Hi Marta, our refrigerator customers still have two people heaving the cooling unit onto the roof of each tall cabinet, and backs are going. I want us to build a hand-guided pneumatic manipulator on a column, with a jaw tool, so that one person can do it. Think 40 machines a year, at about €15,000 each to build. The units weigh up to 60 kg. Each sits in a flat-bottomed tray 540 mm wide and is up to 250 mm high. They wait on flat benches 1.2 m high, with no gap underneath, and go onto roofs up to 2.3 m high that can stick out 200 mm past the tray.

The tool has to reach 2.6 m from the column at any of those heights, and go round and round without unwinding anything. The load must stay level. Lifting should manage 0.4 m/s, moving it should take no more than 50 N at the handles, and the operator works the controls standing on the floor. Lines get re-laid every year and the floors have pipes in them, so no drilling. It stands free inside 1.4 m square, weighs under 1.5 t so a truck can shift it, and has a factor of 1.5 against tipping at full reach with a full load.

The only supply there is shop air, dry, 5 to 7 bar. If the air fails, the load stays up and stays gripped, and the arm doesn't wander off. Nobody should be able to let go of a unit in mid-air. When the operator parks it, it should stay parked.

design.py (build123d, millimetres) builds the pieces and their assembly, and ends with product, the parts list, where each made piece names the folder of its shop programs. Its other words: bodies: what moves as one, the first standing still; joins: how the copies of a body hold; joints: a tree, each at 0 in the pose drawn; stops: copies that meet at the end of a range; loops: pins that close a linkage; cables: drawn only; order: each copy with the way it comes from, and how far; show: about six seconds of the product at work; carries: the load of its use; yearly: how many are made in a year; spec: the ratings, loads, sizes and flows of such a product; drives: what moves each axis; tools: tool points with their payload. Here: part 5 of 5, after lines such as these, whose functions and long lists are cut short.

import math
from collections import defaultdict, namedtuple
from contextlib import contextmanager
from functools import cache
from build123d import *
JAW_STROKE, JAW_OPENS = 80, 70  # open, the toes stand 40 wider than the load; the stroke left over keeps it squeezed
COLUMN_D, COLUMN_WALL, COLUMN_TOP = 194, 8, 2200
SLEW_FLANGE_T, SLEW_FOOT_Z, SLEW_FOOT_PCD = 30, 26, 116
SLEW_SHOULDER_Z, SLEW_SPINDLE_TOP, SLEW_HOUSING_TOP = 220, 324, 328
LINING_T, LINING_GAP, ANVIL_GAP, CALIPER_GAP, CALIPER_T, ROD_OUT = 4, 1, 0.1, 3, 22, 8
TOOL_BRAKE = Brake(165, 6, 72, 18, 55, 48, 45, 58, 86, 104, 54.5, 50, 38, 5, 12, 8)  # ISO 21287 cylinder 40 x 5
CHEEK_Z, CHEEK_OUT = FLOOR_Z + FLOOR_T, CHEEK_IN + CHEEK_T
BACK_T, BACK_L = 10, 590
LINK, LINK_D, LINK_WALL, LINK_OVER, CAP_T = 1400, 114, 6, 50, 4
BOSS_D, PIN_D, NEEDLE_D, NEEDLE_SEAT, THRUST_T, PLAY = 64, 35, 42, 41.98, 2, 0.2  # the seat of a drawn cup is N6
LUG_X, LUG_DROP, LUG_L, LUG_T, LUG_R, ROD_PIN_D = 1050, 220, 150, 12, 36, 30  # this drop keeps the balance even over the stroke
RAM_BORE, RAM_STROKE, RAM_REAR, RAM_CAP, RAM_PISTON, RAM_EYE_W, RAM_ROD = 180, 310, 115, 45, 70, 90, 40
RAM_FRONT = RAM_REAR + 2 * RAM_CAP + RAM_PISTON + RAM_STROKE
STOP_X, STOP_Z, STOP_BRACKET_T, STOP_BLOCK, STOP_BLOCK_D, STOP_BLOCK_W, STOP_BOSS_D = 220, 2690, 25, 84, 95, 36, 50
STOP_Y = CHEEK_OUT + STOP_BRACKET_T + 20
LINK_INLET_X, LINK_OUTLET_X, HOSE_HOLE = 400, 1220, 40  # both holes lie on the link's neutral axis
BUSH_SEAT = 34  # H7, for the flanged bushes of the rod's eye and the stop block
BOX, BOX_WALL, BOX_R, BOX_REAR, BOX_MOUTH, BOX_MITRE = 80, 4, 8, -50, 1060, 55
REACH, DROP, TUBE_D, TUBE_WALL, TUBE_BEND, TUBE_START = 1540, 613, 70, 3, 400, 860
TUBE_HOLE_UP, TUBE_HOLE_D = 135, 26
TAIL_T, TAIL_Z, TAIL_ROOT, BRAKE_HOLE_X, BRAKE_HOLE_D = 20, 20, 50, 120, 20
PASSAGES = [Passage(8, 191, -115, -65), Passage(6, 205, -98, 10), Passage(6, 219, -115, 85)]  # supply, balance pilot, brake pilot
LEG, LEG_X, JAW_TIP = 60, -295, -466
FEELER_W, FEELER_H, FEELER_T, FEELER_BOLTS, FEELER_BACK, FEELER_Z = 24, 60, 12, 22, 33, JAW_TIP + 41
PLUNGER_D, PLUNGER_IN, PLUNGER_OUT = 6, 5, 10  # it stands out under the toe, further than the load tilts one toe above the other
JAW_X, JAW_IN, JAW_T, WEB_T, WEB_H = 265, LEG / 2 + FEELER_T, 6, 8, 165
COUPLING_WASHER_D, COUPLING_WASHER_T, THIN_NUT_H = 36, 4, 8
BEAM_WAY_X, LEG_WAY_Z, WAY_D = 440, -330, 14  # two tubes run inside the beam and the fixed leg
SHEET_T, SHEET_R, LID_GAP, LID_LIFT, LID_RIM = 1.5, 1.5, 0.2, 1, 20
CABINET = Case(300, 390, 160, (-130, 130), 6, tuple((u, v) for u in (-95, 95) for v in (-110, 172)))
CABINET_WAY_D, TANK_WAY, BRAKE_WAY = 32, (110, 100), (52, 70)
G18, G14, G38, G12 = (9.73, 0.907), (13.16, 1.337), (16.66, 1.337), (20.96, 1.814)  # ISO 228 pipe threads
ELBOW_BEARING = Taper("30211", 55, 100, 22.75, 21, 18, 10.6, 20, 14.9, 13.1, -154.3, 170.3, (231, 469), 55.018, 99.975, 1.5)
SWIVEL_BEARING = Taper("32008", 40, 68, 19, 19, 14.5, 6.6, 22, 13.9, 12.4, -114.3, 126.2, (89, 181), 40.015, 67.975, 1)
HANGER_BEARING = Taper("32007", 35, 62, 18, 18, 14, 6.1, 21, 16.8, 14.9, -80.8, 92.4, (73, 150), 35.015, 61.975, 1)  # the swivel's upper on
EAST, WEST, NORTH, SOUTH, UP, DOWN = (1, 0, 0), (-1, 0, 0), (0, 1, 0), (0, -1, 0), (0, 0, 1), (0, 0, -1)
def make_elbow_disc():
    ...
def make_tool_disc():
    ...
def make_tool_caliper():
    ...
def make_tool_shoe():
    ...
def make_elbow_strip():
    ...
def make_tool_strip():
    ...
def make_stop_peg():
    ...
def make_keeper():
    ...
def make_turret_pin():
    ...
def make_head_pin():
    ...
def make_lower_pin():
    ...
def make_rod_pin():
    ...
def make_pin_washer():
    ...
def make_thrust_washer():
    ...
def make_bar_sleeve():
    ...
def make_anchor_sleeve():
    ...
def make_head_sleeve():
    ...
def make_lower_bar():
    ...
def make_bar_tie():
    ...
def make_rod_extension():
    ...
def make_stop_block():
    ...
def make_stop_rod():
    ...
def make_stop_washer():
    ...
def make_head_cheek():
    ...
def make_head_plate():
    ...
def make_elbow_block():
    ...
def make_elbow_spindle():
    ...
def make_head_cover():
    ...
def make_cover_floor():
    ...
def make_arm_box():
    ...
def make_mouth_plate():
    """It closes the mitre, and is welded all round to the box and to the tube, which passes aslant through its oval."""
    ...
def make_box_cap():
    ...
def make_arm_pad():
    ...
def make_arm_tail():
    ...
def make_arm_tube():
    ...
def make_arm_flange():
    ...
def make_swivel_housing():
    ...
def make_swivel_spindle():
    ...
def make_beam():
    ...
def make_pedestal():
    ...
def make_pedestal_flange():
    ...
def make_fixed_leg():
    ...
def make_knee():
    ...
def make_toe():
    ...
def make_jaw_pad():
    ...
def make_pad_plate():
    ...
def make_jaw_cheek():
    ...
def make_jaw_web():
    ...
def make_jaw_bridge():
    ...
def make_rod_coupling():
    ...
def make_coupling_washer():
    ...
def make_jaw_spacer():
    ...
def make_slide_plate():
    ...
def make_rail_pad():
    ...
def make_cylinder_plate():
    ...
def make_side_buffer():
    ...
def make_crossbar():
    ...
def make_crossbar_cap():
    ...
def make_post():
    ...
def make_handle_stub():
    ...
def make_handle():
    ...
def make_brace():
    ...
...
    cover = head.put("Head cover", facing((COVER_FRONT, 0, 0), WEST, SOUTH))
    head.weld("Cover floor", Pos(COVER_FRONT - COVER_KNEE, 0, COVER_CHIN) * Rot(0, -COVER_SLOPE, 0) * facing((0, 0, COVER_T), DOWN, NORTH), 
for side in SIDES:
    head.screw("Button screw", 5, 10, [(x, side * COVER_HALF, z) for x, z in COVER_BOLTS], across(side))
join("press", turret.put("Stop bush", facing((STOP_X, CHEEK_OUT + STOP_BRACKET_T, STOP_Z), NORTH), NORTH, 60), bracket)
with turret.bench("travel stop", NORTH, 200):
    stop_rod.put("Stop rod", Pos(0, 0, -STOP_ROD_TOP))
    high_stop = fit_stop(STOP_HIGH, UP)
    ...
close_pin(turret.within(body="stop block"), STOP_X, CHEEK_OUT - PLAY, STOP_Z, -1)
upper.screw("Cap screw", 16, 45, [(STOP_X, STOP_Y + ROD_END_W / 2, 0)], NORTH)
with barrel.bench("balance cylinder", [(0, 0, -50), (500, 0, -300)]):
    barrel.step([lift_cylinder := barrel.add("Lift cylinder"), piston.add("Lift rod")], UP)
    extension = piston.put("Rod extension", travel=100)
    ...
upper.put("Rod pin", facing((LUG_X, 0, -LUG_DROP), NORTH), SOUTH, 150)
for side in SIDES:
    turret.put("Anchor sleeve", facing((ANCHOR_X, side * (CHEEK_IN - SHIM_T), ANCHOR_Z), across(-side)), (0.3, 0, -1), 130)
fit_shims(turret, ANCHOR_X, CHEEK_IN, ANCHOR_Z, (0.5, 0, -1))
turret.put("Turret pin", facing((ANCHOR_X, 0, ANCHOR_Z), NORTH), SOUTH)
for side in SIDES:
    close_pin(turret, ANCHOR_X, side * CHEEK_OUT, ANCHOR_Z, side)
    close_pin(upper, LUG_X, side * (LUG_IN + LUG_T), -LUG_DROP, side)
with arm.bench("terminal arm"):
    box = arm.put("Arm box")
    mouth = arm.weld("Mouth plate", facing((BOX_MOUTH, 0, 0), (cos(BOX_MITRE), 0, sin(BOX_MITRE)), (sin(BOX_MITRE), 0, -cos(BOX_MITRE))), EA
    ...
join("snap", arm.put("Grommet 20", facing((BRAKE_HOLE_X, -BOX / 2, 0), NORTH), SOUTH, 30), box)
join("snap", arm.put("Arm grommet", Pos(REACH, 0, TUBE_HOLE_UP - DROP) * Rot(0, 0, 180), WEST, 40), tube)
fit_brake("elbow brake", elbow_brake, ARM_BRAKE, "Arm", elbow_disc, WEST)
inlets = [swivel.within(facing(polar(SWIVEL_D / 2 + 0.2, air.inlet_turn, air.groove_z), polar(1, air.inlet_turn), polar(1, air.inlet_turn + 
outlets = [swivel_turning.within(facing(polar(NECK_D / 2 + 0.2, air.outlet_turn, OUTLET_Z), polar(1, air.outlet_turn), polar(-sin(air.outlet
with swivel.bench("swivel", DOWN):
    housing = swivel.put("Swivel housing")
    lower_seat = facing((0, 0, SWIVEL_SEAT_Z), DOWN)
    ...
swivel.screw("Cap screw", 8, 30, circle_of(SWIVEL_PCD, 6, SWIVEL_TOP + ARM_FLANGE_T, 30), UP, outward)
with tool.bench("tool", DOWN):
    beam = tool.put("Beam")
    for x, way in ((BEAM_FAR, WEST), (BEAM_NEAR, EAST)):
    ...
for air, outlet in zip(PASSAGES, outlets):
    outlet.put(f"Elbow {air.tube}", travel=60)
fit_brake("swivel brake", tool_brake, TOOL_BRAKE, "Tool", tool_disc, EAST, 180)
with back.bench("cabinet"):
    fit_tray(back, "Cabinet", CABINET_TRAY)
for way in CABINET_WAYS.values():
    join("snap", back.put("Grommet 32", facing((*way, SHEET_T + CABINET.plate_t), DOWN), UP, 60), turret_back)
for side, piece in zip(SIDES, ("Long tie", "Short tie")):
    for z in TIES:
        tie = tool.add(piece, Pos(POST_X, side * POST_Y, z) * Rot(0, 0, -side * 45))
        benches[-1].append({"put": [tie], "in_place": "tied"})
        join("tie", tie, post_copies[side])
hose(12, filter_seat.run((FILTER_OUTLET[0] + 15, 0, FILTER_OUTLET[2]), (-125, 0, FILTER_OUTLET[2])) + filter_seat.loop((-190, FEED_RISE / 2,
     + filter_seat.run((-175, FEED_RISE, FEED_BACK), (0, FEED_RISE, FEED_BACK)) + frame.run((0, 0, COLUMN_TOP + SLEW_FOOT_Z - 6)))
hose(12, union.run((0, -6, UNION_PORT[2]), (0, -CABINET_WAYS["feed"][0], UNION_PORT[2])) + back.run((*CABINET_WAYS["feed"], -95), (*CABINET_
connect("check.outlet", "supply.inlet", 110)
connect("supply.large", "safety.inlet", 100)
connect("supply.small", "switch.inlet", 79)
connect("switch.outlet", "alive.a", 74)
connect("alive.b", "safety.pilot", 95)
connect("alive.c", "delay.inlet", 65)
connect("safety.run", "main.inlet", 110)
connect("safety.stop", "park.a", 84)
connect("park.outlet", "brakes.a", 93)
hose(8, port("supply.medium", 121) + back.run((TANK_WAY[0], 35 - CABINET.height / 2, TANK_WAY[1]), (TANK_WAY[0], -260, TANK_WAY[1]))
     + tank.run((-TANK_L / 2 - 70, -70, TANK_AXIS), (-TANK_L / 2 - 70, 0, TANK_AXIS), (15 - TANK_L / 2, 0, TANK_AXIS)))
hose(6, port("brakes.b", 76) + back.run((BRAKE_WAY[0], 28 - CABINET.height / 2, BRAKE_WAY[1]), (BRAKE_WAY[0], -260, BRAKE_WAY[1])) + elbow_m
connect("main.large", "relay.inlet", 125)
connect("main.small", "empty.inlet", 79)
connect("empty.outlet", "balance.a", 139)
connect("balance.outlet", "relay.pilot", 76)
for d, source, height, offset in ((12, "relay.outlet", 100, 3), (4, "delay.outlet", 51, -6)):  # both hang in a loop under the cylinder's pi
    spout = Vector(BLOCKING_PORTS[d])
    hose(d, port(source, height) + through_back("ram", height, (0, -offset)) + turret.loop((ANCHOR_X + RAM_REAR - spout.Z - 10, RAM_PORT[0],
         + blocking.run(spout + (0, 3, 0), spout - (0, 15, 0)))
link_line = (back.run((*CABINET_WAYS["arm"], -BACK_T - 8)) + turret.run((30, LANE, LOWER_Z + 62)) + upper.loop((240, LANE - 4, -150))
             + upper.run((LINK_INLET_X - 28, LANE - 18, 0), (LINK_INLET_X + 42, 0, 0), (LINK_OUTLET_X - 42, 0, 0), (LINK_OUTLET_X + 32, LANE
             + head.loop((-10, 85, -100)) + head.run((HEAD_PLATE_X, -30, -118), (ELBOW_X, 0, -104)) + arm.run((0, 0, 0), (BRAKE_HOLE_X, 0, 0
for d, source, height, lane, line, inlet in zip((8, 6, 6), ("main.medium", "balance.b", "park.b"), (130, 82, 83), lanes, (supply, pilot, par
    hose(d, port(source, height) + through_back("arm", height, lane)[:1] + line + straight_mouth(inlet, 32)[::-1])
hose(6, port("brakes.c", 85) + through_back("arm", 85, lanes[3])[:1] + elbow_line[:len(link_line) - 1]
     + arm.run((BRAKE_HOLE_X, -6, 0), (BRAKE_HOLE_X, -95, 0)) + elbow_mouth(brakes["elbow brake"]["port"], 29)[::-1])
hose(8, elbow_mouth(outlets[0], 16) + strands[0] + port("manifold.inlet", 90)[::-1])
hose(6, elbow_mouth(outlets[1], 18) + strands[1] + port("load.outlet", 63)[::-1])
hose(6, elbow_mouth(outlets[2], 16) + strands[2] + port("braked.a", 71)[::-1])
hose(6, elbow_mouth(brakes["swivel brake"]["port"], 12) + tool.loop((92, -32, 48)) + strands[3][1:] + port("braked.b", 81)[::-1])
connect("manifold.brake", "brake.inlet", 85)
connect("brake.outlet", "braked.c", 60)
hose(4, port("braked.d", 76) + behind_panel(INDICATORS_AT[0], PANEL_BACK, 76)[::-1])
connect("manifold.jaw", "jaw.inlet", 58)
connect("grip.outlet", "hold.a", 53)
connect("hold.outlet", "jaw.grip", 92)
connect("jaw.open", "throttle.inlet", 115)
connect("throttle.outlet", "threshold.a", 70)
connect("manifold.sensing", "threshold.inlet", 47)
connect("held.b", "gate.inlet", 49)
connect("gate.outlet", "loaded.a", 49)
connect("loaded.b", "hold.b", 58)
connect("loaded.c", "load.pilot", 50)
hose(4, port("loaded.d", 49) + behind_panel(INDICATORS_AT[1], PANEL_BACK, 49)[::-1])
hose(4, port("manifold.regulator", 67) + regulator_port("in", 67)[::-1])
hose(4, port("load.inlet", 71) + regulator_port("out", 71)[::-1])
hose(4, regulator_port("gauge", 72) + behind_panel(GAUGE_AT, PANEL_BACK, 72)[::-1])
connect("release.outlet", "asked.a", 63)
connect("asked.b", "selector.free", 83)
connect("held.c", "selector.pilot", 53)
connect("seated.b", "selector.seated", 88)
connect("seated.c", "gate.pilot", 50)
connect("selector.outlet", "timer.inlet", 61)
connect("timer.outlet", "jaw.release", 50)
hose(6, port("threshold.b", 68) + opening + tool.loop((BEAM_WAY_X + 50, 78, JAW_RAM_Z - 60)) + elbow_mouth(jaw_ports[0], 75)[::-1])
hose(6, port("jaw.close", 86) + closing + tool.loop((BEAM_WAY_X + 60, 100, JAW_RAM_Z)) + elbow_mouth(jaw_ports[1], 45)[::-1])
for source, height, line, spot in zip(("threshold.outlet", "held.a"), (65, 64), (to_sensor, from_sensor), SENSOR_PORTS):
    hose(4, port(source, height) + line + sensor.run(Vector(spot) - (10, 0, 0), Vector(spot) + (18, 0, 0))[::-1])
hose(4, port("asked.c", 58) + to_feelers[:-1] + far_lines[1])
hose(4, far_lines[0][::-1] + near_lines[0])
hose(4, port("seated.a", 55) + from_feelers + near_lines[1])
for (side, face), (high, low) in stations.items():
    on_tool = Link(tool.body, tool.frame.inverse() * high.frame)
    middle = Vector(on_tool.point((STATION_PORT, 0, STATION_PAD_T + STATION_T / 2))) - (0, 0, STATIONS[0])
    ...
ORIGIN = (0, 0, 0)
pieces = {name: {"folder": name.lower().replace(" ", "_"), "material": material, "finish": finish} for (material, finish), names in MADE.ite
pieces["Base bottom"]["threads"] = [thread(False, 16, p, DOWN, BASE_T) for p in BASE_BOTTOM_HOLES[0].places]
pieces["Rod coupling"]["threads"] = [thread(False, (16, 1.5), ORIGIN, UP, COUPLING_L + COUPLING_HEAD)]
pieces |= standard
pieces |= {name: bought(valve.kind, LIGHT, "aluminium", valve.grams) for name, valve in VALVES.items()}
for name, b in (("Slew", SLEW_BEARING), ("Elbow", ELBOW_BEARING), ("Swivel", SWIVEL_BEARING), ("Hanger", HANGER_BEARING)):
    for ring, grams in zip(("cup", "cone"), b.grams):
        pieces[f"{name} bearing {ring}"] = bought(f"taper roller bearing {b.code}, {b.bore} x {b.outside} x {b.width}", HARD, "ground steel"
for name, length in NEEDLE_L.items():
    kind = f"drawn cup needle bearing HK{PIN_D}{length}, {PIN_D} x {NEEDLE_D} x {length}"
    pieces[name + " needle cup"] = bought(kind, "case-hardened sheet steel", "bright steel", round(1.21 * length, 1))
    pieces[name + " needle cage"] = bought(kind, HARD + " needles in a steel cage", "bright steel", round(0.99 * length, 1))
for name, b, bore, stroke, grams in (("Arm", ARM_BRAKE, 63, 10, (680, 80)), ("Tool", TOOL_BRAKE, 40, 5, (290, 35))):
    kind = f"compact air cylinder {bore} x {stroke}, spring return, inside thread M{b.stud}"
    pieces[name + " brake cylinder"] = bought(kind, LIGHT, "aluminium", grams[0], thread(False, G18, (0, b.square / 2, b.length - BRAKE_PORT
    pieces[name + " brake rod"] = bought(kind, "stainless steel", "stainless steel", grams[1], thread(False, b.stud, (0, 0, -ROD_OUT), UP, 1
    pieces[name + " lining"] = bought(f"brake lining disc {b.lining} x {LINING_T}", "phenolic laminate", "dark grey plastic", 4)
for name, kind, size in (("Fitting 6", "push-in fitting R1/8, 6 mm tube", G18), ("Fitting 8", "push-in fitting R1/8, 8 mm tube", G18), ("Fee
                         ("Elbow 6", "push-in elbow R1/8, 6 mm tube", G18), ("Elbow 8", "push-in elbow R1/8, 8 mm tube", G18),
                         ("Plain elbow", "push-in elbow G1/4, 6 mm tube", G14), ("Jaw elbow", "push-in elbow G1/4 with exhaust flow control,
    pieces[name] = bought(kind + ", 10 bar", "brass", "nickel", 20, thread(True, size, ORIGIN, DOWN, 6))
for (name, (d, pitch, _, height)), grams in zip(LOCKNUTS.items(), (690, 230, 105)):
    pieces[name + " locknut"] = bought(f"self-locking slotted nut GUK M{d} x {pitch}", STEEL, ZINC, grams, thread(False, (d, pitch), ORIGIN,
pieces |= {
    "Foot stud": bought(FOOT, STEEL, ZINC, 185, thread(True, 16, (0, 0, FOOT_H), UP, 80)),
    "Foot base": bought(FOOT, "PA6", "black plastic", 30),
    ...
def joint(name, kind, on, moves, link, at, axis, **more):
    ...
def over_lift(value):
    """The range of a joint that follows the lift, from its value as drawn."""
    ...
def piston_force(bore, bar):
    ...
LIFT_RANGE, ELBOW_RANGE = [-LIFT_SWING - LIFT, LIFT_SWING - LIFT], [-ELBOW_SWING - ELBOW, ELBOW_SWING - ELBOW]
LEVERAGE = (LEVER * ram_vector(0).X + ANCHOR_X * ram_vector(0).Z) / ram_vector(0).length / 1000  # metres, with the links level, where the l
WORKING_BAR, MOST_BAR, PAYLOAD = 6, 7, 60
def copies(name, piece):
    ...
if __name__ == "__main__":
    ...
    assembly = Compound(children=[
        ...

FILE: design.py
        *copies("Boss needle cup", make_boss_bearing_cup()),  # Boss needle cup
        *copies("Boss needle cage", make_boss_bearing_needles()),  # Boss needle cage
        *copies("Link grommet", make_tube_grommet(HOSE_HOLE, 35, LINK_D, LINK_WALL)),  # Link grommet
        *copies("Thrust washer", make_thrust_washer()),  # Thrust washer
        *copies("Shim 35", make_shim(PIN_D, 45)),  # Shim 35
        *copies("Turret pin", make_turret_pin()),  # Turret pin
        *copies("Bar tie", make_bar_tie()),  # Bar tie
        *copies("Lower bar", make_lower_bar()),  # Lower bar
        *copies("Washer M12", make_washer(12)),  # Washer M12
        *copies("Hex bolt M12x45", make_hex_bolt(12, 45)),  # Hex bolt M12x45
        *copies("Bar needle cup", make_bar_needle_cup()),  # Bar needle cup
        *copies("Bar needle cage", make_bar_needle_cage()),  # Bar needle cage
        *copies("Bar sleeve", make_bar_sleeve()),  # Bar sleeve
        *copies("Keeper", make_keeper()),  # Keeper
        *copies("Cap screw M12x25", make_cap_screw(12, 25)),  # Cap screw M12x25
        *copies("Cap screw M8x20", make_cap_screw(8, 20)),  # Cap screw M8x20
        *copies("Head plate", make_head_plate()),  # Head plate
        *copies("Head cheek", make_head_cheek()),  # Head cheek
        *copies("Elbow block", make_elbow_block()),  # Elbow block
        *copies("Cap screw M12x35", make_cap_screw(12, 35)),  # Cap screw M12x35
        *copies("Set screw M10x25", make_set_screw(10, 25)),  # Set screw M10x25
        *copies("Thin nut M10", make_nut(10, 5)),  # Thin nut M10
        *copies("Elbow bearing cup", make_taper_cup(ELBOW_BEARING)),  # Elbow bearing cup
        *copies("Elbow bearing cone", make_taper_cone(ELBOW_BEARING)),  # Elbow bearing cone
        *copies("Elbow top seal", make_shaft_seal(75, ELBOW_BEARING.outside, 10)),  # Elbow top seal
        *copies("Elbow disc", make_elbow_disc()),  # Elbow disc
        *copies("Stop peg", make_stop_peg()),  # Stop peg
        *copies("Hex bolt M12x30", make_hex_bolt(12, 30)),  # Hex bolt M12x30
        *copies("Hex bolt M12x25", make_hex_bolt(12, 25)),  # Hex bolt M12x25
        *copies("Peg sleeve", make_peg_sleeve()),  # Peg sleeve
        *copies("Elbow spindle", make_elbow_spindle()),  # Elbow spindle
        *copies("Elbow locknut", make_slotted_nut("Elbow")),  # Elbow locknut
        *copies("Elbow bottom seal", make_shaft_seal(50, ELBOW_BEARING.outside, 10)),  # Elbow bottom seal
        *copies("Head sleeve", make_head_sleeve()),  # Head sleeve
        *copies("Head pin", make_head_pin()),  # Head pin
        *copies("Lower pin", make_lower_pin()),  # Lower pin
        *copies("Pin washer", make_pin_washer()),  # Pin washer
        *copies("Head cover", make_head_cover()),  # Head cover
        *copies("Cover floor", make_cover_floor()),  # Cover floor
        *copies("Button screw M5x10", make_button_screw(5, 10)),  # Button screw M5x10
        *copies("Stop bush", make_flanged_bush(30, BUSH_SEAT, 26, 42)),  # Stop bush
        *copies("Stop rod", make_stop_rod()),  # Stop rod
        *copies("Stop washer", make_stop_washer()),  # Stop washer
        *copies("Stop buffer", make_stop_buffer()),  # Stop buffer
        *copies("Thin nut M16", make_nut(16, THIN_NUT_H)),  # Thin nut M16
        *copies("Rod end", make_rod_end()),  # Rod end
        *copies("Rod end ball", make_rod_end_ball()),  # Rod end ball
        *copies("Stop block", make_stop_block()),  # Stop block
        *copies("Cap screw M16x45", make_cap_screw(16, 45)),  # Cap screw M16x45
        *copies("Lift cylinder", make_lift_cylinder()),  # Lift cylinder
        *copies("Lift rod", make_lift_rod()),  # Lift rod
        *copies("Rod extension", make_rod_extension()),  # Rod extension
        *copies("Rod bush", make_flanged_bush(30, BUSH_SEAT, 16, 42)),  # Rod bush
        *copies("Burst valve", make_burst_valve()),  # Burst valve
        *copies("Blocking valve", make_blocking_valve()),  # Blocking valve
        *copies("Vent silencer", make_vent_silencer()),  # Vent silencer
        *copies("Shim 30", make_shim(ROD_PIN_D, 42)),  # Shim 30
        *copies("Rod pin", make_rod_pin()),  # Rod pin
        *copies("Anchor sleeve", make_anchor_sleeve()),  # Anchor sleeve
        *copies("Arm box", make_arm_box()),  # Arm box
        *copies("Mouth plate", make_mouth_plate()),  # Mouth plate
        *copies("Arm tube", make_arm_tube()),  # Arm tube
        *copies("Arm flange", make_arm_flange()),  # Arm flange
        *copies("Arm pad", make_arm_pad()),  # Arm pad
        *copies("Box cap", make_box_cap()),  # Box cap
        *copies("Arm tail", make_arm_tail()),  # Arm tail
        *copies("Grommet 20", make_grommet(BRAKE_HOLE_D, 15, BOX_WALL)),  # Grommet 20
        *copies("Arm grommet", make_tube_grommet(TUBE_HOLE_D, 20, TUBE_D, TUBE_WALL)),  # Arm grommet
        *copies("Elbow strip", make_elbow_strip()),  # Elbow strip
        *copies("Cap screw M8x35", make_cap_screw(8, 35)),  # Cap screw M8x35
        *copies("Swivel housing", make_swivel_housing()),  # Swivel housing
        *copies("Swivel bearing cup", make_taper_cup(SWIVEL_BEARING)),  # Swivel bearing cup
        *copies("Swivel bearing cone", make_taper_cone(SWIVEL_BEARING)),  # Swivel bearing cone
        *copies("Swivel seal", make_shaft_seal(50, SWIVEL_BEARING.outside, 8)),  # Swivel seal
        *copies("Tool disc", make_tool_disc()),  # Tool disc
        *copies("Countersunk screw M5x16", make_countersunk_screw(5, 16)),  # Countersunk screw M5x16
        *copies("Swivel spindle", make_swivel_spindle()),  # Swivel spindle
        *copies("Set screw M10x8", make_set_screw(10, 8)),  # Set screw M10x8
        *copies("O ring", make_o_ring()),  # O ring
        *copies("Hanger bearing cup", make_taper_cup(HANGER_BEARING)),  # Hanger bearing cup
        *copies("Hanger bearing cone", make_taper_cone(HANGER_BEARING)),  # Hanger bearing cone
        *copies("Swivel locknut", make_slotted_nut("Swivel")),  # Swivel locknut
        *copies("Fitting 8", make_straight_fitting(G18[0], 8)),  # Fitting 8
        *copies("Fitting 6", make_straight_fitting(G18[0], 6)),  # Fitting 6
        *copies("Beam", make_beam()),  # Beam
        *copies("Pedestal", make_pedestal()),  # Pedestal
        *copies("Pedestal flange", make_pedestal_flange()),  # Pedestal flange
        *copies("Fixed leg", make_fixed_leg()),  # Fixed leg
        *copies("Knee", make_knee()),  # Knee
        *copies("Toe", make_toe()),  # Toe
        *copies("Rail pad", make_rail_pad()),  # Rail pad
        *copies("Cylinder plate", make_cylinder_plate()),  # Cylinder plate
        *copies("Crossbar", make_crossbar()),  # Crossbar
        *copies("Crossbar cap", make_crossbar_cap()),  # Crossbar cap
        *copies("Post", make_post()),  # Post
        *copies("Handle stub", make_handle_stub()),  # Handle stub
        *copies("Station pad", make_station_pad()),  # Station pad
        *copies("Saddle", make_saddle()),  # Saddle
        *copies("Brace", make_brace()),  # Brace
        *copies("Brace cap", make_brace_cap()),  # Brace cap
        *copies("Brace tab", make_brace_tab()),  # Brace tab
        *copies("Post plug", make_post_plug()),  # Post plug
        *copies("Handle", make_handle()),  # Handle
        *copies("Button screw M5x12", make_button_screw(5, 12)),  # Button screw M5x12
        *copies("Clamp cap", make_clamp_cap()),  # Clamp cap
        *copies("Clamp body", make_clamp_body()),  # Clamp body
        *copies("Cap screw M5x40", make_cap_screw(5, 40)),  # Cap screw M5x40
        *copies("Station", make_station()),  # Station
        *copies("Button", make_button()),  # Button
        *copies("Cap screw M4x35", make_cap_screw(4, 35)),  # Cap screw M4x35
        *copies("Pad plate", make_pad_plate()),  # Pad plate
        *copies("Jaw pad", make_jaw_pad()),  # Jaw pad
        *copies("Countersunk screw M4x10", make_countersunk_screw(4, 10)),  # Countersunk screw M4x10
        *copies("Feeler", make_feeler()),  # Feeler
        *copies("Feeler plunger", make_feeler_plunger()),  # Feeler plunger
        *copies("Cap screw M4x16", make_cap_screw(4, 16)),  # Cap screw M4x16
        *copies("Beam grommet", make_grommet(WAY_D, 10, BOX_WALL)),  # Beam grommet
        *copies("Rail", make_rail()),  # Rail
        *copies("Carriage", make_carriage()),  # Carriage
        *copies("Jaw cylinder", make_jaw_cylinder()),  # Jaw cylinder
        *copies("Jaw rod", make_jaw_rod()),  # Jaw rod
        *copies("Grip sensor", make_grip_sensor()),  # Grip sensor
        *copies("Plain elbow", make_elbow_fitting(G14[0], 6)),  # Plain elbow
        *copies("Jaw elbow", make_elbow_fitting(G14[0], 6)),  # Jaw elbow
        *copies("Thin nut M16x1.5", make_nut(16, THIN_NUT_H)),  # Thin nut M16x1.5
        *copies("Coupling washer", make_coupling_washer()),  # Coupling washer
        *copies("Jaw bridge", make_jaw_bridge()),  # Jaw bridge
        *copies("Jaw cheek", make_jaw_cheek()),  # Jaw cheek
        *copies("Jaw web", make_jaw_web()),  # Jaw web
        *copies("Jaw spacer", make_jaw_spacer()),  # Jaw spacer
        *copies("Slide plate", make_slide_plate()),  # Slide plate
        *copies("Button screw M4x25", make_button_screw(4, 25)),  # Button screw M4x25
        *copies("Nut M4", make_nut(4, NUT_H[4])),  # Nut M4
        *copies("Rod coupling", make_rod_coupling()),  # Rod coupling
        *copies("Side buffer", make_side_buffer()),  # Side buffer
        *copies("Countersunk screw M4x12", make_countersunk_screw(4, 12)),  # Countersunk screw M4x12
        *copies("Hose clip", make_hose_clip()),  # Hose clip
        *copies("Button screw M4x6", make_button_screw(4, 6)),  # Button screw M4x6
        *copies("Valve box", make_valve_box()),  # Valve box
        *copies("Clinch nut M5", make_clinch_nut(5)),  # Clinch nut M5
        *copies("Grommet 25", make_grommet(25, 19)),  # Grommet 25
        *copies("Grommet 14", make_grommet(14, 10)),  # Grommet 14
        *copies("Clinch nut M6", make_clinch_nut(6)),  # Clinch nut M6
        *copies("Valve plate", make_valve_plate()),  # Valve plate
        *copies("Button screw M5x8", make_button_screw(5, 8)),  # Button screw M5x8
        *copies("Tool manifold", make_valve("Tool manifold")),  # Tool manifold
        *copies("Cap screw M4x30", make_cap_screw(4, 30)),  # Cap screw M4x30
        *copies("Two hand block", make_valve("Two hand block")),  # Two hand block
        *copies("Release timer", make_valve("Release timer")),  # Release timer
        *copies("Jaw valve", make_valve("Jaw valve")),  # Jaw valve
        *copies("Load valve", make_valve("Load valve")),  # Load valve
        *copies("Brake valve", make_valve("Brake valve")),  # Brake valve
        *copies("Jaw throttle", make_valve("Jaw throttle")),  # Jaw throttle
        *copies("Threshold sensor", make_valve("Threshold sensor")),  # Threshold sensor
        *copies("Load gate", make_valve("Load gate")),  # Load gate
        *copies("Hold shuttle", make_valve("Hold shuttle")),  # Hold shuttle
        *copies("Release valve", make_valve("Release valve")),  # Release valve
        *copies("Branch 4", make_valve("Branch 4")),  # Branch 4
        *copies("Load branch", make_valve("Load branch")),  # Load branch
        *copies("Brake branch", make_valve("Brake branch")),  # Brake branch
        *copies("Valve box lid", make_valve_box_lid()),  # Valve box lid
        *copies("Gauge", make_gauge()),  # Gauge
        *copies("Gauge dial", make_gauge_dial()),  # Gauge dial
        *copies("Indicator", make_indicator()),  # Indicator
        *copies("Panel nut", make_panel_nut()),  # Panel nut
        *copies("Load regulator", make_load_regulator()),  # Load regulator
        *copies("Regulator knob", make_regulator_knob()),  # Regulator knob
        *copies("Hex bolt M8x30", make_hex_bolt(8, 30)),  # Hex bolt M8x30
        *copies("Elbow 8", make_elbow_fitting(G18[0], 8)),  # Elbow 8
        *copies("Tool caliper", make_tool_caliper()),  # Tool caliper
        *copies("Tool lining", make_lining(TOOL_BRAKE)),  # Tool lining
        *copies("Tool brake cylinder", make_brake_cylinder(TOOL_BRAKE)),  # Tool brake cylinder
        *copies("Tool brake rod", make_brake_rod(TOOL_BRAKE)),  # Tool brake rod
        *copies("Tool shoe", make_tool_shoe()),  # Tool shoe
        *copies("Cap screw M5x60", make_cap_screw(5, 60)),  # Cap screw M5x60
        *copies("Tool strip", make_tool_strip()),  # Tool strip
        *copies("Washer M6", make_washer(6)),  # Washer M6
        *copies("Cap screw M6x25", make_cap_screw(6, 25)),  # Cap screw M6x25
        *copies("Cabinet", make_cabinet()),  # Cabinet
        *copies("Cabinet plate", make_cabinet_plate()),  # Cabinet plate
        *copies("Cap screw M8x16", make_cap_screw(8, 16)),  # Cap screw M8x16
        *copies("Grommet 32", make_grommet(CABINET_WAY_D, 25, BACK_T + SHEET_T + CABINET.plate_t)),  # Grommet 32

        *copies("Check valve", make_valve("Check valve")),  # Check valve
        *copies("Cap screw M5x50", make_cap_screw(5, 50)),  # Cap screw M5x50
        *copies("Main manifold", make_valve("Main manifold")),  # Main manifold
        *copies("Pressure switch", make_valve("Pressure switch")),  # Pressure switch
        *copies("Safety valve", make_valve("Safety valve")),  # Safety valve
        *copies("Branch 6", make_valve("Branch 6")),  # Branch 6
        *copies("Empty regulator", make_valve("Empty regulator")),  # Empty regulator
        *copies("Shuttle valve", make_valve("Shuttle valve")),  # Shuttle valve
        *copies("Relay valve", make_valve("Relay valve")),  # Relay valve
        *copies("Cabinet lid", make_cabinet_lid()),  # Cabinet lid
        *copies("Reservoir", make_reservoir()),  # Reservoir
        *copies("Cap screw M6x14", make_cap_screw(6, 14)),  # Cap screw M6x14
        *copies("Drain cock", make_drain_cock()),  # Drain cock
        *copies("Long tie", make_cable_tie(2)),  # Long tie
        *copies("Short tie", make_cable_tie(1)),  # Short tie
    ])

product = {
    "name": "Pneumatic column manipulator with jaw tool",
    "yearly": 40,
    "pieces": pieces,
    "bodies": dict(bodies),
    "joins": joins,  # screws are class 8.8 or better, and go in with thread locker, as do the piston rods; pipe threads are sealed
    "joints": [
        joint("slew", "hinge", "frame", "turret", hub, (0, 0, SLEW_SHOULDER_Z), UP, holds_by="hand"),
        joint("lift", "hinge", "turret", "upper link", upper, ORIGIN, SOUTH, range=LIFT_RANGE),
        joint("head pivot", "hinge", "upper link", "head", head, ORIGIN, NORTH, range=LIFT_RANGE),
        joint("lower pivot", "hinge", "turret", "lower link", lower, ORIGIN, SOUTH, range=LIFT_RANGE),
        joint("cylinder pivot", "hinge", "turret", "barrel", barrel, ORIGIN, SOUTH, range=over_lift(lambda lift: slope(ram_vector(lift)))),
        joint("cylinder stroke", "slide", "barrel", "piston", barrel, (RAM_FRONT, 0, 0), EAST, range=over_lift(lambda lift: ram_vector(lift).length)),
        joint("stop pivot", "hinge", "turret", "stop block", turret, (STOP_X, CHEEK_OUT + STOP_BRACKET_T / 2, STOP_Z), SOUTH, range=over_lift(lambda lift: slope(stop_vector(lift)))),
        joint("stop slide", "slide", "stop block", "stop rod", stop_block, ORIGIN, UP, range=over_lift(lambda lift: stop_vector(lift).length)),
        joint("elbow", "hinge", "head", "arm", elbow, (0, 0, 40), UP, range=ELBOW_RANGE, holds_by="hand"),
        joint("swivel", "hinge", "arm", "tool", swivel, (0, 0, PASSAGES[1].groove_z), UP, holds_by="hand"),
        joint("jaw", "slide", "tool", "jaw", rail, (0, 0, 10), EAST, range=[JAW_OPENS - JAW_STROKE, JAW_OPENS]),
        *[joint(name, "slide", b["link"].body, name + " shoe", b["link"], (b["size"].track, 0, CALIPER_T / 2), DOWN, range=[0, LINING_GAP]) for name, b in brakes.items()],
        *[joint(name, "slide", link.body, name, plunger, (0, 0, 1 - FEELER_H / 2), UP, range=[0, PLUNGER_OUT], holds_by="load") for name, (link, _, plunger) in feelers.items()],
    ],
    # Slew, elbow and swivel swing freely by hand. The operator parks them with the brakes; if the air fails, the reservoir puts on the slew's and the elbow's.
    # With the elbow folded in against a peg, a hand on the handles still clears the column, however the tool is swivelled.
    "loops": [
        {"between": ["lower link", "head"], "at": lower.point((LINK, 0, 0)), "axis": lower.way(NORTH)},
        {"between": ["piston", "upper link"], "at": upper.point((LUG_X, 0, -LUG_DROP)), "axis": upper.way(NORTH)},
        {"between": ["stop rod", "upper link"], "at": upper.point((STOP_X, STOP_Y, 0)), "axis": upper.way(NORTH)},
    ],
    "stops": [
        *[{"joint": "lift", "at": end, "between": [washer, "Stop block-1"]} for end, washer in zip(LIFT_RANGE, (high_stop, low_stop))],
        *[{"joint": "elbow", "at": end, "between": ["Arm caliper-2", peg_sleeve]} for end, peg_sleeve in zip(ELBOW_RANGE, peg_sleeves)],
        *[{"joint": name, "at": LINING_GAP, "between": b["stop"]} for name, b in brakes.items()],
    ],
    "drives": [
        {"joint": "lift", "by": ["Lift cylinder-1", "Lift rod-1"], "rated": round(piston_force(RAM_BORE, WORKING_BAR) * LEVERAGE), "peak": round(piston_force(RAM_BORE, MOST_BAR) * LEVERAGE), "speed": 20},
        {"joint": "jaw", "by": ["Jaw cylinder-1", "Jaw rod-1"], "rated": piston_force(50, WORKING_BAR), "peak": piston_force(50, MOST_BAR), "speed": 50},
        *[{"joint": name, "by": b["by"], "rated": piston_force(bore, WORKING_BAR), "peak": piston_force(bore, MOST_BAR), "speed": 20} for (name, b), bore in zip(brakes.items(), (63, 63, 40))],
    ],
    "tools": [{"on": "Beam-1", "at": tool.point(((LEG_X + JAW_X) / 2, 0, JAW_TIP)), "payload_kg": PAYLOAD}],
    "carries": [{"on": ["Toe-1", "Toe-2"], "newtons": 10 * PAYLOAD}],
    # One supply: shop air of 5 to 7 bar, through the shut-off and filter on the column, the slew spindle, the rotary union and the check valve (12 mm). Nothing is electric.
    # Air failure: below 4.7 bar in the reservoir the pressure switch drops the safety valve and the blocking valve. The cylinder's air is trapped, the tool's line is vented,
    # so that no release can be given, the jaw's check valves keep the grip, and the reservoir puts on the slew's and the elbow's brake.
    # When the air returns, the delay keeps the cylinder blocked for 3 s, until the balance has built up again. Its bleed screw is for service, with the arm on its lower buffer.
    # Lock-out: the check valve keeps the reservoir charged when the shut-off is closed; its drain cock lets off that air and the condensate, and so frees the brakes.
    # Lift cylinder: relay valve, 12 mm, through the blocking valve and the burst valve, which is screwed into its port and shuts if the tool falls faster than 0.6 m/s.
    # Relay pilot: shuttle valve, 6 mm, from the empty regulator or, through the swivel's middle passage, from the load regulator and load valve.
    # Jaw cylinder: jaw valve, two 6 mm lines, fed by the 8 mm line through the swivel's lowest passage. It stops as soon as a hand leaves its button.
    # Jaw speed: metered out, closing by the throttle in the valve box and opening by the flow control in the rear port's elbow.
    # Load held: the threshold sensor (opening side exhausted, so the jaw stands) in series with the grip sensor (at the load's width), 4 mm; a jaw that closes on nothing never gives both.
    # Load lost: the jaw runs on past the grip sensor, and the load valve vents the loaded pilot at once; the relay's throttle keeps the outflow under the burst valve's setting.
    # Load set down: the feeler valves of both toes in series, 4 mm. A held load is released only through them; an empty jaw opens without.
    # Brakes: brake valve, 6 mm, straight to the swivel's, and through the swivel's top passage and a shuttle valve to the elbow's and the slew's.
    # Button stations: three 4 mm tubes each pair. Grip and release each have a two-hand block; the third pair sets and resets the brake valve.
    "cables": cables,
    "order": benches[0],
    "show": [
        {"move": {"jaw": JAW_OPENS}, "seconds": 0.4},
        {"move": {"lift": 10}, "seconds": 0.5},
        {"move": {"slew": 35, "elbow": -35, "swivel": -70, "lift": -10}, "seconds": 1.3},
        {"move": {"lift": -42}, "seconds": 0.9},
        {"move": {"jaw": 0}, "seconds": 0.4},
        {"move": {"lift": 8}, "seconds": 1.2},
        {"move": {"slew": 0, "elbow": 0, "swivel": 0}, "seconds": 1.2},
        {"move": {"lift": 0}, "seconds": 0.4},
    ],
    "spec": {
        "grams": 1260000,
        "flows": [{"of": "air", "bar": MOST_BAR, "in": frame.point((0, 0, COLUMN_TOP + SLEW_FOOT_Z - 16)), "out": union.point(Vector(UNION_PORT) + (0, 4, 0)), "bore": 8},
                  *[{"of": "air", "bar": MOST_BAR, "in": inlet.point((0, 0, 16)), "out": outlet.point((FITTING_REACH - 4, 0, FITTING_AXIS)), "bore": 2} for inlet, outlet in zip(inlets, outlets)]],
    },
}
